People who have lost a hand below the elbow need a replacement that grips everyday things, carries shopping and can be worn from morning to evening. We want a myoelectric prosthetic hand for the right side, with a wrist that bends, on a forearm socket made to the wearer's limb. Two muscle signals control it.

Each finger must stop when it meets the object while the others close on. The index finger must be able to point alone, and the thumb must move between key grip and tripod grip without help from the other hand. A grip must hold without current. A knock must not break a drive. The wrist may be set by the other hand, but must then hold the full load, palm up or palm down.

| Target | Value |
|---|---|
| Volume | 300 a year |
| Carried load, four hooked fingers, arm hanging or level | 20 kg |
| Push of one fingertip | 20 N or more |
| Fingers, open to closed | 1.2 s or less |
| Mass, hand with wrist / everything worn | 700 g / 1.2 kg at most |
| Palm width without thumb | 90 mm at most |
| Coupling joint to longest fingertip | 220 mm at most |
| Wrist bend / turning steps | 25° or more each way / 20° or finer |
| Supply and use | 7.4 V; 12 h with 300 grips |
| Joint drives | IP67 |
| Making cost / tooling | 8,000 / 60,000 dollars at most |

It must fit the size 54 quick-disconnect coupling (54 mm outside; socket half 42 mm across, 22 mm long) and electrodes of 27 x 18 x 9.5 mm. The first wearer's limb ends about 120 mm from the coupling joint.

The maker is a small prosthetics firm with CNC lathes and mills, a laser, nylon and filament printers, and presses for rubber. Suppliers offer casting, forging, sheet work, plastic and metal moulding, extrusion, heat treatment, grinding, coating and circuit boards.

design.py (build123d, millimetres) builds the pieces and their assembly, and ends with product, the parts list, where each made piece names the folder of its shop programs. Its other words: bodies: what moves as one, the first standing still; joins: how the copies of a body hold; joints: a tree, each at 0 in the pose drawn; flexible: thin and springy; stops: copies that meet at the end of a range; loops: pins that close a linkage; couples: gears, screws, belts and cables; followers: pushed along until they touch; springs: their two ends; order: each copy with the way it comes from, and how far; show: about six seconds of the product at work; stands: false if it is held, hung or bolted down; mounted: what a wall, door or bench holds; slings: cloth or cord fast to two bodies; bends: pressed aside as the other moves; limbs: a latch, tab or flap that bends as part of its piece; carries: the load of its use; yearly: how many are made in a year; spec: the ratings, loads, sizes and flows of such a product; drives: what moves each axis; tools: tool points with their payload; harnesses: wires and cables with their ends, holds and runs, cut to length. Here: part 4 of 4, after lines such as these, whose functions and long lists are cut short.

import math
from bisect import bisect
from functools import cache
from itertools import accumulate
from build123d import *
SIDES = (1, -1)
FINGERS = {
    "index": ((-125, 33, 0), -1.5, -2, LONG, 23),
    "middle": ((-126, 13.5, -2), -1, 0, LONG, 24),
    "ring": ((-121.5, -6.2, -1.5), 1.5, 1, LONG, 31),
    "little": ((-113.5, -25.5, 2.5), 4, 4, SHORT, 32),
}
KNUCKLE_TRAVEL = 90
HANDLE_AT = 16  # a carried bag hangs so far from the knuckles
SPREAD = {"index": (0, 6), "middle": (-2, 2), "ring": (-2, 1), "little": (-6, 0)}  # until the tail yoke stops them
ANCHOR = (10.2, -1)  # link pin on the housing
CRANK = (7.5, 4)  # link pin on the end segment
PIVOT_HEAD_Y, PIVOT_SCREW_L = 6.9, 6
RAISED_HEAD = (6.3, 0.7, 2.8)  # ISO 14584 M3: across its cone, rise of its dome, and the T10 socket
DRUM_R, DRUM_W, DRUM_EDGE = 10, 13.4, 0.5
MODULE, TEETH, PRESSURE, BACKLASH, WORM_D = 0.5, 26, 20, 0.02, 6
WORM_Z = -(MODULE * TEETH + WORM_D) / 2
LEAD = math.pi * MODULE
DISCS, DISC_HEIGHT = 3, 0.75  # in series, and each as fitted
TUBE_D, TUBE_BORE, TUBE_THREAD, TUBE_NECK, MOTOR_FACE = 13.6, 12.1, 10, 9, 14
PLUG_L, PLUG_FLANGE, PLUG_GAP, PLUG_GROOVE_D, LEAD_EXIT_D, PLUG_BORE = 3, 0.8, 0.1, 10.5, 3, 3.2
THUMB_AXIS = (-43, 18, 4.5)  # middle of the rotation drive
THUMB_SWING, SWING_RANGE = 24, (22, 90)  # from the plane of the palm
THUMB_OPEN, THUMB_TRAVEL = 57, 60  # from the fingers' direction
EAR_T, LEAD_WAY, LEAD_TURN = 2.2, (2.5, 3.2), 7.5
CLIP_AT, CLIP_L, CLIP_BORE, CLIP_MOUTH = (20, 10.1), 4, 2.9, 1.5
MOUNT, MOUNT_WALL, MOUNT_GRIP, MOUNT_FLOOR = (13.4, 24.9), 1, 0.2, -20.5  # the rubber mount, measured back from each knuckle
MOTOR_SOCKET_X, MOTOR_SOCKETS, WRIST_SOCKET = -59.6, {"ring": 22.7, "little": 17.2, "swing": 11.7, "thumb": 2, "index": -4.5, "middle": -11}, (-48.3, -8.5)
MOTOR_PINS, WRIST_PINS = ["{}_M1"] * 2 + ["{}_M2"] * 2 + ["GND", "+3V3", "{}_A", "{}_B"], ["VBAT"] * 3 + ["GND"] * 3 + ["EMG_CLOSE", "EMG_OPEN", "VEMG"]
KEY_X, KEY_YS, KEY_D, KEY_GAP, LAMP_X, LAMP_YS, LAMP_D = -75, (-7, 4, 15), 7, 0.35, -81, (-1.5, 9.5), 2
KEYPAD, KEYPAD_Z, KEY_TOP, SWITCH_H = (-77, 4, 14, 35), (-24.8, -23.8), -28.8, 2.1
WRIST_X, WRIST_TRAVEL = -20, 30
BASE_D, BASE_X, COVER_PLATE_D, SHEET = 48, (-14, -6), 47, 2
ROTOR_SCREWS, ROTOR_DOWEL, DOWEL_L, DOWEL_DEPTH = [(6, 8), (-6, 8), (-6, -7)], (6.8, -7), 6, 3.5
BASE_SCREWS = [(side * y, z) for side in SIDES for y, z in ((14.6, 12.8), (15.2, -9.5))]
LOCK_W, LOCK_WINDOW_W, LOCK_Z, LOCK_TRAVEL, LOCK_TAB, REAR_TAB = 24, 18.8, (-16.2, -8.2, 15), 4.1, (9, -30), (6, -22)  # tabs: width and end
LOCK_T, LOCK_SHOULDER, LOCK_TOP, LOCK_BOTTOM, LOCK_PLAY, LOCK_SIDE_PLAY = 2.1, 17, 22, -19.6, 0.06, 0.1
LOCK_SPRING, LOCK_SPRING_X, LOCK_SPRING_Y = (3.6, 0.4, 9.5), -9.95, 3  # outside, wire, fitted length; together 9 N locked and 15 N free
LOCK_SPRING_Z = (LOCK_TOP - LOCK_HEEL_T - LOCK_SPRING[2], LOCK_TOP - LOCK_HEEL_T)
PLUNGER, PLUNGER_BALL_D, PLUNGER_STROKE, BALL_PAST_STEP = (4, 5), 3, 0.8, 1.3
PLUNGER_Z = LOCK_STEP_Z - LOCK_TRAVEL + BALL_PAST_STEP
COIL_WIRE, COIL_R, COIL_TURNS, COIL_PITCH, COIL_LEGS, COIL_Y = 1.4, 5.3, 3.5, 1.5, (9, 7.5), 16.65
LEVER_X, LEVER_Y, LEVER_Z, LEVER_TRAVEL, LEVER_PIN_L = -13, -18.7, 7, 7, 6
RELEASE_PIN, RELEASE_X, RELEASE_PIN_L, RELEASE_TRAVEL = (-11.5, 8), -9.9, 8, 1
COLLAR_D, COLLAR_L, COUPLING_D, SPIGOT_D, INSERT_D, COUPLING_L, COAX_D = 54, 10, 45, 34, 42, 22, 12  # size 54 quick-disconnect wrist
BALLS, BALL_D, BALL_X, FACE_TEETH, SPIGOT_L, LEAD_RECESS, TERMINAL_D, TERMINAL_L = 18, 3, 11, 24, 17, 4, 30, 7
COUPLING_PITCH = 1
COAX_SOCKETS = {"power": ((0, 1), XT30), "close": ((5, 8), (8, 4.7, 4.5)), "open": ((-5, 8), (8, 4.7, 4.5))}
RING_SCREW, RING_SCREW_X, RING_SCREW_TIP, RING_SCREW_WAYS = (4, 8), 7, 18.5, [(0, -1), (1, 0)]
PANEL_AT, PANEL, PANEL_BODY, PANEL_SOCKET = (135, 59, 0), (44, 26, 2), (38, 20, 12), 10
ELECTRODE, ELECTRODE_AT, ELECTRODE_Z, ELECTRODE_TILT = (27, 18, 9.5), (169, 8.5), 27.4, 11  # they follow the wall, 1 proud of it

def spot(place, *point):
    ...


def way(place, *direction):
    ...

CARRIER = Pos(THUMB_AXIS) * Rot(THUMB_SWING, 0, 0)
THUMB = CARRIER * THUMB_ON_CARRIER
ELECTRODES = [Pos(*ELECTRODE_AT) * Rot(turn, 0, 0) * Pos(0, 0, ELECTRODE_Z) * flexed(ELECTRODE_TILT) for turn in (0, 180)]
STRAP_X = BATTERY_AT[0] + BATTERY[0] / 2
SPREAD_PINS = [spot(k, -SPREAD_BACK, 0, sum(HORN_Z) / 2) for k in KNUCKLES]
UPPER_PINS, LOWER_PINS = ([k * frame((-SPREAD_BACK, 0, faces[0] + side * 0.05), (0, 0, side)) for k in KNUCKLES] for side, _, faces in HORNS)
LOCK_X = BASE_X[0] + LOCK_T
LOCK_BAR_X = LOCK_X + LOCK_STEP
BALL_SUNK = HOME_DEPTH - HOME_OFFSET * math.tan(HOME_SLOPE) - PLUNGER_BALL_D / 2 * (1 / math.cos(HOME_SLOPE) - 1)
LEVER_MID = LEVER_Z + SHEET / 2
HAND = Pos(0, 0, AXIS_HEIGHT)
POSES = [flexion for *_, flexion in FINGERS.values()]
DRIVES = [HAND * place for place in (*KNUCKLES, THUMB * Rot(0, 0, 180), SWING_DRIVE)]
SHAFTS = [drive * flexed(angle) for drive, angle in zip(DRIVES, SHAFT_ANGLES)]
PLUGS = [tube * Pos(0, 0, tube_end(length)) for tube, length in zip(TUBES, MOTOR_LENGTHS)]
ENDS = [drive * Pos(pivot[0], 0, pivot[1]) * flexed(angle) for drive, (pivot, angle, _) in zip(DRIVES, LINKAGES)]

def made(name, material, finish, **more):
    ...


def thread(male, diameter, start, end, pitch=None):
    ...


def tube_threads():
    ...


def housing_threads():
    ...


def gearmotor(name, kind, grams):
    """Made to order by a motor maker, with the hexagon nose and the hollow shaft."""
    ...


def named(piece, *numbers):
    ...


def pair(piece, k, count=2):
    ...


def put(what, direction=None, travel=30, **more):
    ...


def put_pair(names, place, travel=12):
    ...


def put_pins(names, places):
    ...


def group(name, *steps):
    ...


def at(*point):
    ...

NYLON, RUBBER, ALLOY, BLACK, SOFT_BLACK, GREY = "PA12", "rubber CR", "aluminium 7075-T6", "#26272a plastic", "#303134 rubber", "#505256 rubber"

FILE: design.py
STEEL, ANODISED = "stainless steel", "#222326 anodised"
UP, DOWN, ELBOW, FINGERTIPS = (0, 0, 1), (0, 0, -1), (1, 0, 0), (-1, 0, 0)
DIGITS = [*FINGERS, "thumb", "swing"]
HOUSINGS = named("Knuckle housing", 1, 2, 3, 4) + named("Thumb housing", 1, 2)
SHAFT_NAMES = named("Knuckle shaft", 1, 2, 3, 4) + named("Thumb shaft", 1, 2)
TUBE_NAMES = named("Motor tube", 1, 2, 3, 4, 5) + ["Short motor tube-1"]
MOTORS = named("Finger gearmotor", 1, 2, 3, 4) + ["Thumb gearmotor-1", "Swing gearmotor-1"]
MOTOR_SHAFTS = [name.replace("-", " shaft-") for name in MOTORS]
FIRSTS, PADS, LINK_NAMES = (named(piece, 1, 2, 3) + [f"Short {piece.lower()}-1"] for piece in ("First segment", "Finger pad", "Link"))
DRIVEN = [*(f"{finger} knuckle" for finger in FINGERS), "thumb flexion", "thumb rotation"]
AT_REST = {"wrist rotation": 0, "wrist flexion": 0, **{f"{finger} spread": 0 for finger in FINGERS}}  # the passive joints

bodies = {
    "forearm": ["Forearm shell-1"],
    "wrist": ["Coupling hand half-1", "Collar-1", "Wrist band-1", "Wrist base-1", *pair("Cover plate", 1), "Lever pin-1", *pair("Lock spring", 1), "Lock plunger-1", *named("Base screw", 1, 2, 3, 4),
              *pair("Wrist pin", 1), *pair("Centring spring", 1)],
    "lock ball": ["Lock plunger ball-1"],
    "lock": ["Lock plate-1", "Lock button-1", "Button screw-1"],
    "release lever": ["Release lever-1", "Release button-1"],
    "release pin": ["Coupling release pin-1"],
    "palm": ["Chassis-1", "Wrist rotor-1", "Rotor dowel-1", "Drive mount-1", "Clamp bar-1", "Main board-1", "Keypad-1", "Back shell-1", "Palm shell-1", "Palm pad-1", "Wrist cover-1", "Gaiter rim-1",
             "Board potting-1", "Plug sealant-1", "Long back screw-1", "Tail yoke-1", "Lead grommet-1", *named("Yoke screw", 1, 2, 3), *pair("Wrist bush", 1), *named("Rotor screw", 1, 2, 3), *pair("Keel screw", 1), *pair("Keel dowel", 1), *pair("Spread pin", 1, 8),
             *named("Pillar", 1, 2, 3, 4), *named("Pillar screw", *range(1, 8)), *pair("Board screw", 1), *pair("Back screw", 1), *named("Palm screw", 1, 2, 3)],
    "carrier": ["Thumb carrier-1", *named("Thumb cap", 1, 2, 3, 4)],
    "thumb": ["Thumb body-1", "Thumb pad-1", "Gaiter-1", "Gaiter cuff-1", *named("Thumb screw", 1, 2, 3, 4)],
}
# The wrist cover is sealed to the back shell with peelable silicone adhesive. With its edge rolled back, three screws open the hand to the board, the plugs and the finger drives
joins = [["Lamination ring-1", "Forearm shell-1", "glue"], ["Pull tube-1", "Forearm shell-1", "snap"], ["Switch panel-1", "Forearm shell-1", "glue"],
         *([name, "Inner socket-1", "press"] for name in pair("Socket insert", 1, 4)),  # knurled, and pressed in hot
         *([name, "Inner socket-1", "glue"] for name in pair("Electrode mount", 1)), *([f"Electrode-{k}", f"Electrode mount-{k}", "press"] for k in (1, 2)),
         ["Lock plunger-1", "Wrist base-1", "press"], *([name, "Chassis-1", "press"] for name in pair("Keel dowel", 1) + pair("Spread pin", 1, 4)), *([name, "Wrist base-1", "press"] for name in pair("Wrist pin", 1)),
         *([name, "Clamp bar-1", "press"] for name in pair("Spread pin", 2, 4)),
         *([name, "Wrist rotor-1", "press"] for name in pair("Wrist bush", 1)), ["Rotor dowel-1", "Chassis-1", "press"], ["Lead grommet-1", "Wrist rotor-1", "glue"],
         ["Release button-1", "Release lever-1", "glue"], ["Palm pad-1", "Palm shell-1", "glue"], ["Gaiter rim-1", "Palm shell-1", "glue"], ["Gaiter-1", "Gaiter rim-1", "glue"],
         ["Gaiter-1", "Thumb body-1", "glue"], ["Gaiter cuff-1", "Gaiter-1", "glue"], ["Gaiter cuff-1", "Thumb body-1", "glue"], ["Thumb pad-1", "Thumb body-1", "glue"],
         ["Wrist band-1", "Wrist base-1", "glue"], ["Board potting-1", "Main board-1", "glue"], ["Plug sealant-1", "Main board-1", "glue"],
         *(["Wrist cover-1", name, "glue"] for name in ("Palm shell-1", "Back shell-1", "Gaiter rim-1", "Wrist base-1", "Wrist band-1"))]
joints = [
    {"name": "wrist rotation", "type": "hinge", "on": "forearm", "moves": "wrist", "at": at(BALL_X, 0, 0), "axis": ELBOW, "holds_by": ["Coupling hand half-1", "Coupling socket half-1"]},
    {"name": "wrist lock", "type": "slide", "on": "wrist", "moves": "lock", "at": at(LOCK_X - LOCK_T / 2, 0, 0), "axis": DOWN, "range": [0, LOCK_TRAVEL], "holds_by": ["Lock plunger ball-1", "Lock plate-1"]},
    {"name": "lock detent", "type": "slide", "on": "wrist", "moves": "lock ball", "at": at(LOCK_BAR_X + PLUNGER_BALL_D / 2, 0, PLUNGER_Z), "axis": FINGERTIPS, "range": [-BALL_SUNK, PLUNGER_STROKE - BALL_SUNK]},
    {"name": "release", "type": "hinge", "on": "wrist", "moves": "release lever", "at": at(LEVER_X, LEVER_Y, LEVER_MID), "axis": DOWN, "range": [0, LEVER_TRAVEL]},
    {"name": "release pin", "type": "slide", "on": "wrist", "moves": "release pin", "at": at(BASE_X[1], *RELEASE_PIN), "axis": ELBOW, "range": [0, RELEASE_TRAVEL]},
    {"name": "wrist flexion", "type": "hinge", "on": "wrist", "moves": "palm", "at": at(WRIST_X, 0, 0), "axis": (0, 1, 0), "range": [-WRIST_TRAVEL, WRIST_TRAVEL],
     "after": {"wrist lock": LOCK_TRAVEL}, "holds_by": ["Lock plate-1", "Wrist rotor-1"]},
    {"name": "thumb rotation", "type": "hinge", "on": "palm", "moves": "carrier", "at": at(*THUMB_AXIS), "axis": ELBOW, "range": [end - THUMB_SWING for end in SWING_RANGE]},
    {"name": "thumb flexion", "type": "hinge", "on": "carrier", "moves": "thumb", "at": spot(DRIVES[4], 0, 0, 0), "axis": way(THUMB, 0, -1, 0), "range": [0, THUMB_TRAVEL],
     "after": {"thumb rotation": 40}},  # beside the palm it closes on the index finger sooner
]
loops, couples, drive_steps, finger_groups = [], [], [], []

for k, (finger, drive, end, flexion) in enumerate(zip(FINGERS, DRIVES, ENDS, POSES), 1):
    first, pad, link, across, crank = FIRSTS[k - 1], PADS[k - 1], LINK_NAMES[k - 1], way(drive, 0, -1, 0), spot(end, CRANK[0], 0, CRANK[1])
    bodies |= {f"{finger} drive": [f"Anchor pin-{k}"], f"{finger} first": [first, pad, *pair("Side cap", k)], f"{finger} link": [link],
               f"{finger} end": [f"End segment-{k}", f"Soft tip-{k}", f"Crank pin-{k}", *pair("Pivot bush", k)]}
    bodies[f"{finger} first"] += [f"Pivot sleeve-{k}", *pair("Pivot screw", k)]
    joins += [[pad, first, "glue"], [f"Soft tip-{k}", f"End segment-{k}", "overmould"], [f"Anchor pin-{k}", HOUSINGS[k - 1], "press"], *([name, first, "glue"] for name in pair("Side cap", k)),
              *([name, f"End segment-{k}", "press"] for name in (f"Crank pin-{k}", *pair("Pivot bush", k)))]
    joints += [
        {"name": f"{finger} spread", "type": "hinge", "on": "palm", "moves": f"{finger} drive", "at": at(*SPREAD_PINS[k - 1]), "axis": way(drive, *DOWN), "range": SPREAD[finger], "flexes": "Drive mount-1",
         **({"after": {"index spread": 3, "little spread": -3}} if finger in ("middle", "ring") else {})},
        {"name": f"{finger} knuckle", "type": "hinge", "on": f"{finger} drive", "moves": f"{finger} first", "at": spot(drive, 0, 0, 0), "axis": across, "range": [-flexion, KNUCKLE_TRAVEL - flexion], "after": AT_REST},
        {"name": f"{finger} middle joint", "type": "hinge", "on": f"{finger} first", "moves": f"{finger} end", "at": spot(end, 0, 0, 0), "axis": across},
        {"name": f"{finger} link", "type": "hinge", "on": f"{finger} drive", "moves": f"{finger} link", "at": spot(drive, ANCHOR[0], 0, ANCHOR[1]), "axis": across},
    ]
    loops.append({"between": [f"{finger} link", f"{finger} end"], "at": crank, "axis": across})

for k, (digit, drive, shaft) in enumerate(zip(DIGITS, DRIVES, SHAFTS), 1):
    housing, axle, tube, motor, output = (names[k - 1] for names in (HOUSINGS, SHAFT_NAMES, TUBE_NAMES, MOTORS, MOTOR_SHAFTS))
    case_body, shaft_body = {"thumb": ("thumb", "carrier"), "swing": ("palm", "carrier")}.get(digit, (f"{digit} drive", f"{digit} first"))
    tail, side, worm, cover, plug = way(drive, -1, 0, 0), way(drive, 0, 1, 0), f"Worm-{k}", f"Housing cover-{k}", f"End plug-{k}"
    (near, far), (nose_bush, tail_bush), thrust = pair("Shaft bush", k), pair("Worm bush", k), [f"Thrust bearing-{k}", f"Thrust bearing washer-{k}"]
    clutch = [f"Worm wheel-{k}", *pair("Disc spring", k, DISCS)[::-1], f"Clutch shim-{k}", f"Clutch circlip-{k}"]
    bodies[case_body] += [housing, cover, tube, motor, plug, near, far, nose_bush, tail_bush, thrust[0], *pair("Shaft seal", k), f"Tube seal-{k}", f"Plug seal-{k}"]
    bodies[shaft_body] += [axle, *clutch, *pair("Cap screw", k)]  # overloaded, the shaft ratchets on in its wheel
    bodies[f"{digit} worm"] = [worm, output, thrust[1], f"Worm shim-{k}"]
    joins += [[cover, housing, "press"], [near, cover, "press"], [far, housing, "press"], [nose_bush, housing, "press"], [tail_bush, tube, "press"], [plug, tube, "press"],
              [plug, motor, "glue"]]  # potting round the leads
    joints.append({"name": f"{digit} worm", "type": "hinge", "on": case_body, "moves": f"{digit} worm", "at": spot(drive, 0, 0, WORM_Z), "axis": tail})
    couples.append({"follows": f"{digit} worm", "drive": DRIVEN[k - 1], "ratio": TEETH, "between": [worm, f"Worm wheel-{k}"]})
    drive_steps.append([  # worm and wheel are lapped as a pair; the chamber is packed with grease, and the cover goes in with sealant
        put(housing), put(nose_bush, tail), put(far, side),
        group(f"{digit} clutch", put(axle), *(put(name, way(drive, 0, -1, 0)) for name in clutch)), put(f"@{digit} clutch", side),
        group(f"{digit} cover", put(cover), put(near, way(drive, 0, -1, 0))), put(f"@{digit} cover", side),
        *put_pair(pair("Shaft seal", k), drive), put(worm, tail, 22, lead=LEAD, at=spot(drive, 0, 0, WORM_Z)), put(f"Worm shim-{k}", tail), put(thrust, tail),
        group(f"{digit} tube", put(tube), *(put(name, way(drive, 1, 0, 0)) for name in (tail_bush, f"Tube seal-{k}"))), put(f"@{digit} tube", tail),
        put([motor, output], tail, 55), group(f"{digit} plug", put(plug), put(f"Plug seal-{k}", way(drive, 1, 0, 0))), put(f"@{digit} plug", tail)])

for k, (finger, drive, shaft, end) in enumerate(zip(FINGERS, DRIVES, SHAFTS, ENDS), 1):
    side = way(drive, 0, 1, 0)
    finger_groups += [group(
        finger, *drive_steps[k - 1], put(LINK_NAMES[k - 1], way(drive, 1, 0, 0)), put(f"Anchor pin-{k}", side),
        put(FIRSTS[k - 1], path=[way(shaft, 8, 0, 0), way(shaft, 10, 0, 3.8), way(shaft, 45, 0, 0)]),
        put(PADS[k - 1], way(shaft, 0, 0, 1), 5), *put_pair(pair("Side cap", k), drive), *put_pair(pair("Cap screw", k), drive),
        group(f"{finger} tip", put(f"End segment-{k}"), put(f"Soft tip-{k}", way(end, 1, 0, 0)), *put_pair(pair("Pivot bush", k), drive), put(f"Pivot sleeve-{k}", side)),
        put(f"@{finger} tip", way(shaft, 1, 0, -0.3)), put(f"Crank pin-{k}", side), *put_pair(pair("Pivot screw", k), drive)),
        put(f"@{finger}", way(drive, 1, 0, 0), 70)]

LOCK_PIECES = bodies["lock"]
order = [
    put("Forearm shell-1"), put("Lamination ring-1", FINGERTIPS), put("Switch panel-1", (0, 1, 0)), put("Battery-1", ELBOW, 260), put("Battery strap-1", ELBOW, 200), put(pair("Strap screw", 1), ELBOW, 200),
    group("socket", put("Inner socket-1"), *(put(f"{piece}-{k}", way(place, 0, 0, 1)) for piece in ("Electrode mount", "Electrode") for k, place in enumerate(ELECTRODES, 1)), *put_pair([named("Socket insert", 1, 3), named("Socket insert", 2, 4)], HAND)),
    put("@socket", ELBOW, 180), *put_pair([named("Socket screw", 1, 3), named("Socket screw", 2, 4)], HAND), put("Pull tube-1", DOWN),
    group("thumb", *drive_steps[4], put("Thumb body-1", way(THUMB, 1, 0, 0), 60), put("Thumb pad-1", way(THUMB, 0, 0, 1)), *put_pair([named("Thumb screw", 1, 3), named("Thumb screw", 2, 4)], DRIVES[4])),
    group("thumb set", *drive_steps[5], put("Thumb carrier-1", way(CARRIER, 0, 1, 0)), *put_pair(pair("Thumb cap", 2), DRIVES[5], 25), *put_pair(pair("Cap screw", 6), DRIVES[5], 25),
          put("@thumb", way(CARRIER, 0, 1, 0)), *put_pair(pair("Thumb cap", 1), DRIVES[4]), *put_pair(pair("Cap screw", 5), DRIVES[4])),
    group("rotor", put("Wrist rotor-1"), *put_pair(pair("Wrist bush", 1), HAND), put("Lead grommet-1", FINGERTIPS)),
    group("knuckles", put("Drive mount-1"), *finger_groups, put("Tail yoke-1", ELBOW)),
    group("board", put("Clamp bar-1"), *put_pins(pair("Spread pin", 2, 4), LOWER_PINS), put("Main board-1", UP), put(pair("Board screw", 1), UP), put("Board potting-1", in_place="poured")),
    group("frame", put("Chassis-1"), put("Rotor dowel-1", ELBOW), put(pair("Keel dowel", 1), FINGERTIPS), *put_pins(pair("Spread pin", 1, 4), UPPER_PINS),
          put("@rotor", ELBOW), put(named("Rotor screw", 1, 2, 3), FINGERTIPS, 90),
          put(named("Pillar", 1, 2, 3, 4), DOWN), put(named("Pillar screw", 1, 2, 3, 4), UP), put("@knuckles", DOWN, 60), put(named("Yoke screw", 1, 2, 3), DOWN),
          put("@thumb set", path=[(-DOWEL_L / 2 - 0.2, 0, 0), (0, 70, 0)]), put(pair("Keel screw", 1), ELBOW), put("@board", DOWN, 45), put(named("Pillar screw", 5, 6, 7), DOWN)),
    group("lever", put("Release lever-1"), put("Lever pin-1", UP)),
    group("back", put("Back shell-1"), put("Keypad-1", UP)),
    group("hand", put("Wrist base-1"), put(["Lock plunger-1", "Lock plunger ball-1"], FINGERTIPS), put(pair("Lock spring", 1), FINGERTIPS), put("@lever", FINGERTIPS),
          put("Lock plate-1", FINGERTIPS), put(pair("Cover plate", 1), FINGERTIPS),
          put(["Coupling hand half-1", "Coupling release pin-1", "Coupling socket half-1"], ELBOW), put(named("Base screw", 1, 2, 3, 4), FINGERTIPS),
          put("Lock button-1", UP), put("Button screw-1", UP), put("Release button-1", (0, -1, 0)),
          put("@frame", FINGERTIPS, aside={"Lock plunger ball-1": (BALL_SUNK + LOCK_PLAY, 0, 0), **dict.fromkeys(LOCK_PIECES, (0, 0, -LOCK_TRAVEL))}), *put_pair(pair("Centring spring", 1), HAND), *put_pair(pair("Wrist pin", 1), HAND, 25),
          put("Plug sealant-1", in_place="poured"), put("Palm shell-1", UP, 90), put(named("Palm screw", 1, 2, 3), UP), put("@back", DOWN), put([*pair("Back screw", 1), "Long back screw-1"], DOWN),
          # The soft covers are stretched over the wrist and the thumb
          *(put(name, in_place="opened") for name in ("Wrist cover-1", "Gaiter rim-1", "Gaiter-1", "Gaiter cuff-1")), put("Palm pad-1", UP, 90),
          put("Wrist band-1", ELBOW, 40), put("Collar-1", ELBOW, 40)),
    # The coupling comes snapped together. Its socket half is plugged, pushed into the ring without turning, and locked there
    put("@hand", FINGERTIPS, 45), *(put(f"Ring screw-{k}", (0, *out)) for k, out in enumerate(RING_SCREW_WAYS, 1)),
]

COUPLING = {"bought": "quick-disconnect wrist coupling size 54, ball lock with sprung release pin, 24-step ratchet brake and seven-band coaxial slip ring, 10 A on its doubled power bands", "material": "aluminium", "finish": "dark grey metal"}

# VBAT  7.4 V behind the 6.3 A time-lag fuse in the pack, by the switch panel and the coupling's slip ring to J1: 4.3 A without end, 8.4 A for the moment in which all six stall.
#       Every wire and plug on this way bears 9 A without end
# VM    7.4 V behind a 5 milliohm shunt, to three double H-bridges; the third key puts all of them to sleep.
#       The controller reads that shunt and the encoders, and shuts a motor off half a second after it stalls: the worm then holds the grip
# VEMG  7.4 V behind a 100 mA resettable fuse, from J1.9 back over the slip ring to the two electrodes; their signals come to J1.7 and J1.8
# +3V3  60 mA from the board's step-down converter, which loses 0.04 W, for controller, radio, lamps and the six Hall encoders
# Motor and encoder share one lead: ring J2 and little J3 on U1, swing J4 and thumb J5 on U2, index J6 and middle J7 on U3.
# Shunts limit the fingers' motors to 1.67 A, the thumb's to 1.25 A and the swing motor to 0.39 A. The worms lock themselves, so there is no brake to feed.
AMPS, MOTOR_AMPS = 4.3, {**dict.fromkeys(FINGERS, 0.83), "thumb": 0.65, "swing": 0.25}
LEAD_COLOURS = ["AWG30 silicone red"] * 2 + ["AWG30 silicone white"] * 2 + [f"AWG32 PTFE {colour}" for colour in ("black", "blue", "green", "yellow")]
WRIST_WIRES = [("AWG24 PTFE red", AMPS / 3)] * 3 + [("AWG24 PTFE black", AMPS / 3)] * 3 + [("AWG28 PTFE yellow", 0.01), ("AWG28 PTFE green", 0.01), ("AWG28 PTFE orange", 0.02)]
THUMB_LEAD_Y = (TUBE_D + LEAD_WAY[0]) / 2


def on_thumb(x, y):
    return spot(HAND * THUMB, x, y, WORM_Z)


# Free length and way of each motor's lead. Each crosses the palm to a far socket, so that it can be plugged with the board lifted out
LEAD_RUNS = {
    "index": [68, at(-64, 31.5, -8.5), at(-65, 27, -4), at(-62, 15, -0.5), at(-59.5, 0, -0.5), at(-58, -11, -1), at(-57, -9, -6)],
    "thumb": [55, on_thumb(60, THUMB_LEAD_Y / 2), on_thumb(55, THUMB_LEAD_Y), on_thumb(35, THUMB_LEAD_Y), "neck", 100, at(-58, 39, -1), at(-56, 30, -9), at(-52.5, 18, -12), at(-52.5, 2, -10),
              at(-52.5, -8, -6), at(-55, -2, -3)],
    "middle": [60, at(-66.5, 12.5, -9.5), at(-64, 11, -2), at(-63.5, 0, -0.5), at(-63.5, -14, -0.5), at(-62, -16, -5)],
    "ring": [60, at(-63.8, -3, -9), at(-63.5, 3, -5), at(-63.3, 12, -5), at(-64, 23, -3), at(-63, 27, -5)],
    "little": [70, at(-53, -22, -7), at(-52, -19, -2), at(-53, -8, -0.5), at(-56.5, 5, -3), at(-60, 19, -5)],
    "swing": [72, at(-44, -25, -8), at(-48, -21, -13), at(-52, -14, -10), at(-52, 0, -7), at(-55, 13, -7), at(-58, 12, -4)],
}


def motor_lead(digit, reference):
    k, amps, run = DIGITS.index(digit), MOTOR_AMPS[digit], ["motor", *LEAD_RUNS[digit], "board"]
    # The thumb's lead is braided where it loops round the carrier
    runs = [run[:run.index("neck") + 1], {"via": run[run.index("neck"):], "cover": "braid"}] if digit == "thumb" else [run]
    return {"name": f"{digit.title()} lead", "after": "Keel screw-1",
            "ends": {"motor": {"on": MOTORS[k], "by": "lead", "at": spot(PLUGS[k], 0, 0, PLUG_FLANGE), "out": way(PLUGS[k], 0, 0, 1)},
                     "board": {"board": "Main board-1", "ref": reference, "keyed": "by a numbered marker on the lead", "fitted_in_place": True}},
            "holds": {"neck": {"by": "Thumb body-1", "at": on_thumb(*CLIP_AT), "along": way(THUMB, 1, 0, 0)}} if digit == "thumb" else {},
            "runs": runs,
            "wires": [[net.format(digit.upper()), f"motor.{pin}", f"board.{pin}", wire, amps / 2 if "_M" in net else 0.01] for pin, (net, wire) in enumerate(zip(MOTOR_PINS, LEAD_COLOURS), 1)]}


def coax_plug(name, kind):
    return {"on": "Coupling socket half-1", "by": kind, "at": at(COUPLING_L + TERMINAL_L, *COAX_SOCKETS[name][0]), "out": ELBOW, "row": (0, 1, 0)}


def panel_end(kind, x):
    return {"on": "Switch panel-1", "by": kind, "at": at(PANEL_AT[0] + x, PANEL_AT[1] - PANEL_BODY[2], PANEL_AT[2]), "out": (0, -1, 0), "row": ELBOW}


def power_lead(name, source, plug, *run, **holds):
    return {"name": name, "after": "Strap screw-1", "ends": {"source": source, "plug": plug}, "holds": holds, "runs": [["source", *run, "plug"]],
            "wires": [["VBAT", "source.1", "plug.1", "AWG18 silicone red", AMPS], ["GND", "source.2", "plug.2", "AWG18 silicone black", AMPS]]}

def electrode_lead(name, k, tape, along, *run):
    place = HAND * ELECTRODES[k - 1]
    start = spot(place, -ELECTRODE[0] / 2, 0, ELECTRODE[2] - 1.5)
    return {"name": f"{name.title()} electrode lead", "after": "Electrode-2",
            "ends": {"skin": {"on": f"Electrode-{k}", "by": "lead", "at": start, "out": way(place, -1, 0, 0), "row": (0, 1, 0)}, "plug": {**coax_plug(name, "JST PH 3"), "keyed": "by the colour of the signal wire"}},
            "holds": {"tape": {"by": "tape", "on": "Inner socket-1", "at": tape, "along": along}},
            "runs": [{"via": ["skin", 52, at(148, -9, SIDES[k - 1] * 28), "tape", *run, "plug"], "cover": "twisted"}],
            "wires": [[net, f"skin.{pin}", f"plug.{pin}", f"AWG30 silicone {colour}", 0.01]
                      for pin, (net, colour) in enumerate((("VEMG", "orange"), ("GND", "black"), (f"EMG_{name.upper()}", ("yellow", "green")[k - 1])), 1)]}


harnesses = [
    *(motor_lead(digit, f"J{k}") for k, digit in enumerate(MOTOR_SOCKETS, 2)),
    {"name": "Wrist lead", "after": "Wrist pin-2",
     "ends": {"rings": {"on": "Coupling hand half-1", "by": "lead", "at": at(BASE_X[1] + LEAD_RECESS, 0, 0), "out": FINGERTIPS}, "board": {"board": "Main board-1", "ref": "J1", "fitted_in_place": True}},
     "runs": [{"via": ["rings", 55, at(WRIST_X, 0, 0), at(-28, -1, -2), at(-32.5, -3, -7), at(-33.5, -7, -14), "board"], "cover": "braid"}],
     "wires": [[net, f"rings.{pin}", f"board.{pin}", *wire] for pin, (net, wire) in enumerate(zip(WRIST_PINS, WRIST_WIRES), 1)]},
    power_lead("Battery lead", {"on": "Battery-1", "by": "lead", "at": at(STRAP_X, 16, -7), "out": ELBOW, "row": (0, 1, 0)}, panel_end("XT30", -PANEL_SOCKET), 30, at(116, 28, -4)),
    power_lead("Panel lead", panel_end("lead", PANEL_SOCKET), coax_plug("power", "XT30"), 80, at(136, 40, 18), at(108, 36, 17), "tape", 140, at(76, 10, 35), at(76, -24, 20), at(60, -20, 6),
               tape={"by": "tape", "on": "Forearm shell-1", "at": at(92, 30, 32), "along": (1, 0.8, -0.3)}),
    electrode_lead("close", 1, at(126, -8.6, 15), (1, -0.4, 0.2), 165, at(108, -19, 18), at(96, -20, 24), at(72, -8, 30), at(58, 22, 18)),
    electrode_lead("open", 2, at(126, -10.3, -4), (1, -0.6, -1), 165, at(108, -28, -3), at(98, -32, -3), at(80, -33, 4), at(68, -8, 18), at(52, -8, 10)),
]


def grip(index, others, swing, thumb, turn=0, lock=0, bend=0):
    """Joint values for knuckle angles counted from the straight finger."""
    return {**{name: angle - pose for name, angle, pose in zip(DRIVEN, (index, others, others, others), POSES)}, "thumb rotation": swing, "thumb flexion": thumb,
            **AT_REST, "wrist rotation": turn, "wrist lock": lock, "wrist flexion": bend}


product = {
    "name": "Six-motor myoelectric hand on a forearm socket",
    "yearly": 300,
    "pieces": {
        **{key: value for name in ("First segment", "Short first segment", "End segment", "Thumb body", "Palm shell", "Back shell", "Lock button", "Release button", "Inner socket", "Lead grommet")
           for key, value in made(name, NYLON, BLACK).items()},
        **{key: value for name in ("Finger pad", "Short finger pad", "Thumb pad", "Wrist cover", "Wrist band", "Drive mount", "Pull tube", "Electrode mount") for key, value in made(name, RUBBER, SOFT_BLACK).items()},
        **made("Soft tip", "silicone", SOFT_BLACK),  # cures cool enough for the nylon core
        **made("Palm pad", RUBBER, GREY),
        **made("Gaiter rim", RUBBER, "#46484c rubber"),
        **made("Gaiter cuff", RUBBER, "#404246 rubber"),
        **made("Gaiter", "fabric", "#2e2f30 fabric"),
        **made("Keypad", "silicone", GREY),
        **made("Forearm shell", NYLON, "#1d1e20 paint"),
        **made("Knuckle housing", ALLOY, "aluminium", threads=housing_threads()),
        **made("Thumb housing", ALLOY, "aluminium", threads=housing_threads()),
        **made("Motor tube", ALLOY, "aluminium", threads=tube_threads()),
        **made("Short motor tube", ALLOY, "aluminium", threads=tube_threads()),
        **{key: value for name in ("Housing cover", "End plug", "Thumb carrier", "Chassis", "Clamp bar", "Tail yoke", "Wrist base") for key, value in made(name, ALLOY, "aluminium").items()},
        **made("Collar", "aluminium 6061-T6", ANODISED),
        **made("Lamination ring", "aluminium 6061-T6", "aluminium"),
        **made("Battery strap", "aluminium 5052-H32", "aluminium"),
        **{key: value for name in ("Worm", "Knuckle shaft", "Thumb shaft", "Side cap", "Wrist pin", "Cover plate", "Lock plate", "Wrist rotor") for key, value in made(name, "stainless steel 420", STEEL).items()},
        **{key: value for name in ("Thumb cap", "Pivot sleeve", "Pillar") for key, value in made(name, "stainless steel 303", STEEL).items()},
        **{key: value for name in ("Link", "Short link", "Release lever", "Centring spring", "Lock spring") for key, value in made(name, "stainless spring steel 301", STEEL).items()},
        **made("Worm wheel", "case-hardening steel 16MnCr5", "steel"),
        **made("Shaft bush", "phosphor bronze", "bronze"),
        **made("Worm bush", "phosphor bronze", "bronze"),
        **made("Wrist bush", "phosphor bronze", "bronze"),
        **made("Pivot bush", "acetal (POM)", BLACK),
        **made("Main board", "FR4", "green plastic"),
        **gearmotor("Finger gearmotor", "18700 rpm, 3.8 mNm at 1 A, planetary 44:1", 21),
        **gearmotor("Thumb gearmotor", "12000 rpm, 5.8 mNm at 1 A, planetary 44:1", 21),
        **gearmotor("Swing gearmotor", "12000 rpm, 1.8 mNm at 0.35 A, planetary 44:1", 12),
        **dict.fromkeys(("Thrust bearing", "Thrust bearing washer"), {"bought": "thrust ball bearing F3-8M 3x8x3.5 with raceways, Ca 990 N, C0a 590 N", "material": "bearing steel 100Cr6", "finish": "steel"}),
        "Coupling hand half": {**COUPLING, "grams": 42, "threads": [thread(True, COUPLING_D, BASE_X[1], -0.05, COUPLING_PITCH), *(thread(False, 3, (*p, BASE_X[1]), (*p, BASE_X[1] + 5)) for p in BASE_SCREWS)]},
        "Coupling socket half": {**COUPLING, "material": STEEL, "grams": 38},
        "Coupling release pin": {**COUPLING, "material": STEEL, "grams": 0.1},
        "Battery": {"bought": "lithium pack 2S 7.4 V 2200 mAh, 10 A, with protection board, thermistor and 6.3 A time-lag fuse", "material": "plastic", "finish": "blue plastic", "grams": 98},
        "Switch panel": {"bought": "sealed power switch 10 A with 2S charger and magnetic charging socket", "material": "plastic", "finish": "dark grey plastic", "grams": 16},
        "Electrode": {"bought": "myoelectric skin electrode 27 x 18 x 9.5 with amplifier, 4.8 to 8.4 V", "material": "plastic", "finish": "light grey plastic", "grams": 4.5},
        "Disc spring": {"bought": "disc spring 12x6.2x0.6, free height 0.95", "material": "spring steel", "finish": "blackened steel", "flexible": True},
        "Clutch shim": {"bought": "shim ring DIN 988 6x12x0.2, chosen from 0.1 to 0.3", "material": "spring steel", "finish": "steel"},
        "Clutch circlip": {"bought": "circlip DIN 471 6x0.7", "material": "spring steel", "finish": "blackened steel", "flexible": True},
        "Pivot screw": {"bought": "raised countersunk hexalobular screw ISO 14584 M3x6, A4", "material": STEEL, "finish": STEEL, "threads": [thread(True, 3, 1.5 - RAISED_HEAD[0] / 2, -PIVOT_SCREW_L)]},
        "Worm shim": {"bought": "shim ring DIN 988 3x6x0.3, chosen from 0.1 to 0.5 in steps of 0.025", "material": "spring steel", "finish": "steel"},
        "Crank pin": {"bought": "hardened dowel pin 2x8, one end knurled", "material": "stainless steel 420", "finish": STEEL},
        "Spread pin": {"bought": "hardened dowel pin ISO 8734 2x5", "material": "stainless steel 420", "finish": STEEL},
        **dict.fromkeys(("Lock plunger", "Lock plunger ball"), {"bought": "smooth spring plunger 4x5 with 3 mm ball, strong spring, 10 to 16 N", "material": STEEL, "finish": STEEL}),
        "Board potting": {"bought": "two-part silicone potting resin", "material": "silicone", "finish": GREY},
        "Plug sealant": {"bought": "peelable non-slump silicone resin, neutral cure", "material": "silicone", "finish": GREY},
        "Socket insert": {"bought": "INSERT M4x6"},
        **{name: {"bought": f"ORING {size}"} for name, size in {"Shaft seal": "6x1", "Tube seal": "9x1", "Plug seal": "10.5x1"}.items()},
        # All machine screws are A4-80, and are set with threadlocker, as are the motor tubes
        **{name: {"bought": standard, "material": STEEL, "finish": STEEL} for name, standard in {
            "Anchor pin": "ISO2338 2x12", "Socket screw": "ISO10642 M4x10", "Yoke screw": "ISO4762 M2x6", "Ring screw": "ISO4026 M4x8", "Keel dowel": "ISO2338 2x6",
            "Lever pin": "ISO2338 2x6", "Rotor dowel": "ISO2338 2x6", "Cap screw": "ISO10642 M2x4", "Button screw": "ISO10642 M2x4", "Back screw": "ISO10642 M2x5", "Pillar screw": "ISO10642 M2x6",
            "Long back screw": "ISO10642 M2x12", "Thumb screw": "ISO10642 M2.5x6", "Base screw": "ISO4762 M3x14", "Board screw": "ISO4762 M2x4",
            "Palm screw": "ISO4762 M2.5x6", "Rotor screw": "ISO4762 M2.5x8", "Keel screw": "ISO4762 M2.5x12", "Strap screw": "TAPPING 2.9x9.5"}.items()},
    },
    "bodies": bodies,
    "joins": joins,
    "joints": joints,
    "loops": loops,
    "couples": couples,
    "followers": [{"joint": "release pin", "between": ["Coupling release pin-1", "Release lever-1"], "toward": -1},
                  {"joint": "lock detent", "between": ["Lock plunger ball-1", "Lock plate-1"], "toward": 1}],
    "stops": [*({"joint": "wrist flexion", "at": side * WRIST_TRAVEL, "between": ["Wrist rotor-1", "Cover plate-2"]} for side in SIDES),
              *({"joint": "wrist lock", "at": end, "between": ["Lock plate-1", "Wrist base-1"]} for end in (0, LOCK_TRAVEL)),
              {"joint": "release", "at": 0, "between": ["Release lever-1", "Cover plate-2"]}],
    "springs": [*({"copy": name, "from": ["wrist", at(LOCK_SPRING_X, side * LOCK_SPRING_Y, LOCK_SPRING_Z[0])], "to": ["lock", at(LOCK_SPRING_X, side * LOCK_SPRING_Y, LOCK_SPRING_Z[1])]}
                  for name, side in zip(pair("Lock spring", 1), SIDES)),
                *({"copy": name, "from": ["wrist", at(WRIST_X + COIL_R, side * (COIL_Y + COIL_TURNS * COIL_PITCH), side * COIL_LEGS[1])],
                   "to": ["palm", at(WRIST_X - COIL_R, side * COIL_Y, side * COIL_LEGS[0])]} for name, side in zip(pair("Centring spring", 1), SIDES))],
    # The keys sink straight in on the rubber round them
    "limbs": [{"name": f"key {k}", "of": "Keypad-1", "box": [(KEY_X - KEY_D / 2 - 0.2, y - KEY_D / 2 - 0.2, KEY_TOP - 1), (KEY_X + KEY_D / 2 + 0.2, y + KEY_D / 2 + 0.2, MOUNT_FLOOR - 1)],
               "at": at(LAMP_X, y, KEYPAD_Z[0]), "axis": (0, -1, 0), "range": [0, 7]} for k, y in enumerate(KEY_YS, 1)],
    # The gaiter folds. The wrist cover, 40 Shore A, folds on one side and stretches on the other: about 0.5 N m at the stops, which helps the centring springs
    "slings": [["Gaiter-1", "palm", "thumb"], ["Gaiter cuff-1", "palm", "thumb"], ["Wrist cover-1", "wrist", "palm"]],
    "bends": [["Gaiter rim-1", name] for name in ("Thumb carrier-1", "Thumb cap-1", "Cap screw-9", "Thumb shaft-1", "Thumb housing-1", "Housing cover-5")]
    + [["Wrist cover-1", name] for name in ("Release button-1", "Release lever-1", *LOCK_PIECES)],
    # Torque at the joint: motor x planetary 44:1 (81 %) x worm 26:1 in its bushes (38.4 %). Rated: fingers 3.15 mNm, thumb 3.8, swing 1.27; peak: at the shunts' limit
    # The only brake is the worm, which locks itself
    "drives": [{"joint": joint, "by": [motor, output], "rated": rated, "peak": peak, "speed": speed, "brake": True}
               for joint, motor, output, (rated, peak, speed) in zip(DRIVEN, MOTORS, MOTOR_SHAFTS, [(1.12, 2.2, 98)] * 4 + [(1.35, 2.5, 63), (0.45, 0.7, 63)])],
    # The rated 20 kg hang by a handle in the four hooked fingers
    "tools": [{"on": pad, "at": spot(shaft, HANDLE_AT, 0, DRUM_R - 1), "payload_kg": 5} for pad, shaft in zip(PADS, SHAFTS)],
    "carries": [{"on": FIRSTS, "newtons": 200, "way": FINGERTIPS}],
    "harnesses": harnesses,
    "order": order,
    "show": [{"move": grip(0, 0, 61, 0), "seconds": 1}, {"move": grip(56, 59.5, 61, 31), "seconds": 0.8}, {"move": grip(5, 5, 61, 0), "seconds": 0.6},
             {"move": grip(78, 82, 20, 0), "seconds": 0.9}, {"move": grip(78, 82, 20, 38, 0, LOCK_TRAVEL), "seconds": 0.6},
             {"move": grip(0, 82, 10, 5, 60, LOCK_TRAVEL, WRIST_TRAVEL), "seconds": 1.2}, {"move": grip(20, 20, 0, 0, 0, LOCK_TRAVEL), "seconds": 1},
             {"move": dict.fromkeys(grip(0, 0, 0, 0), 0), "seconds": 0.3}],
    "stands": False,
    "mounted": ["Inner socket-1"],
    # Mass: 655 g for hand and wrist, and an estimated 430 g for the socket with its battery
    "spec": {"grams": 1085, "volts": 7.4, "run_hours": 12},
}
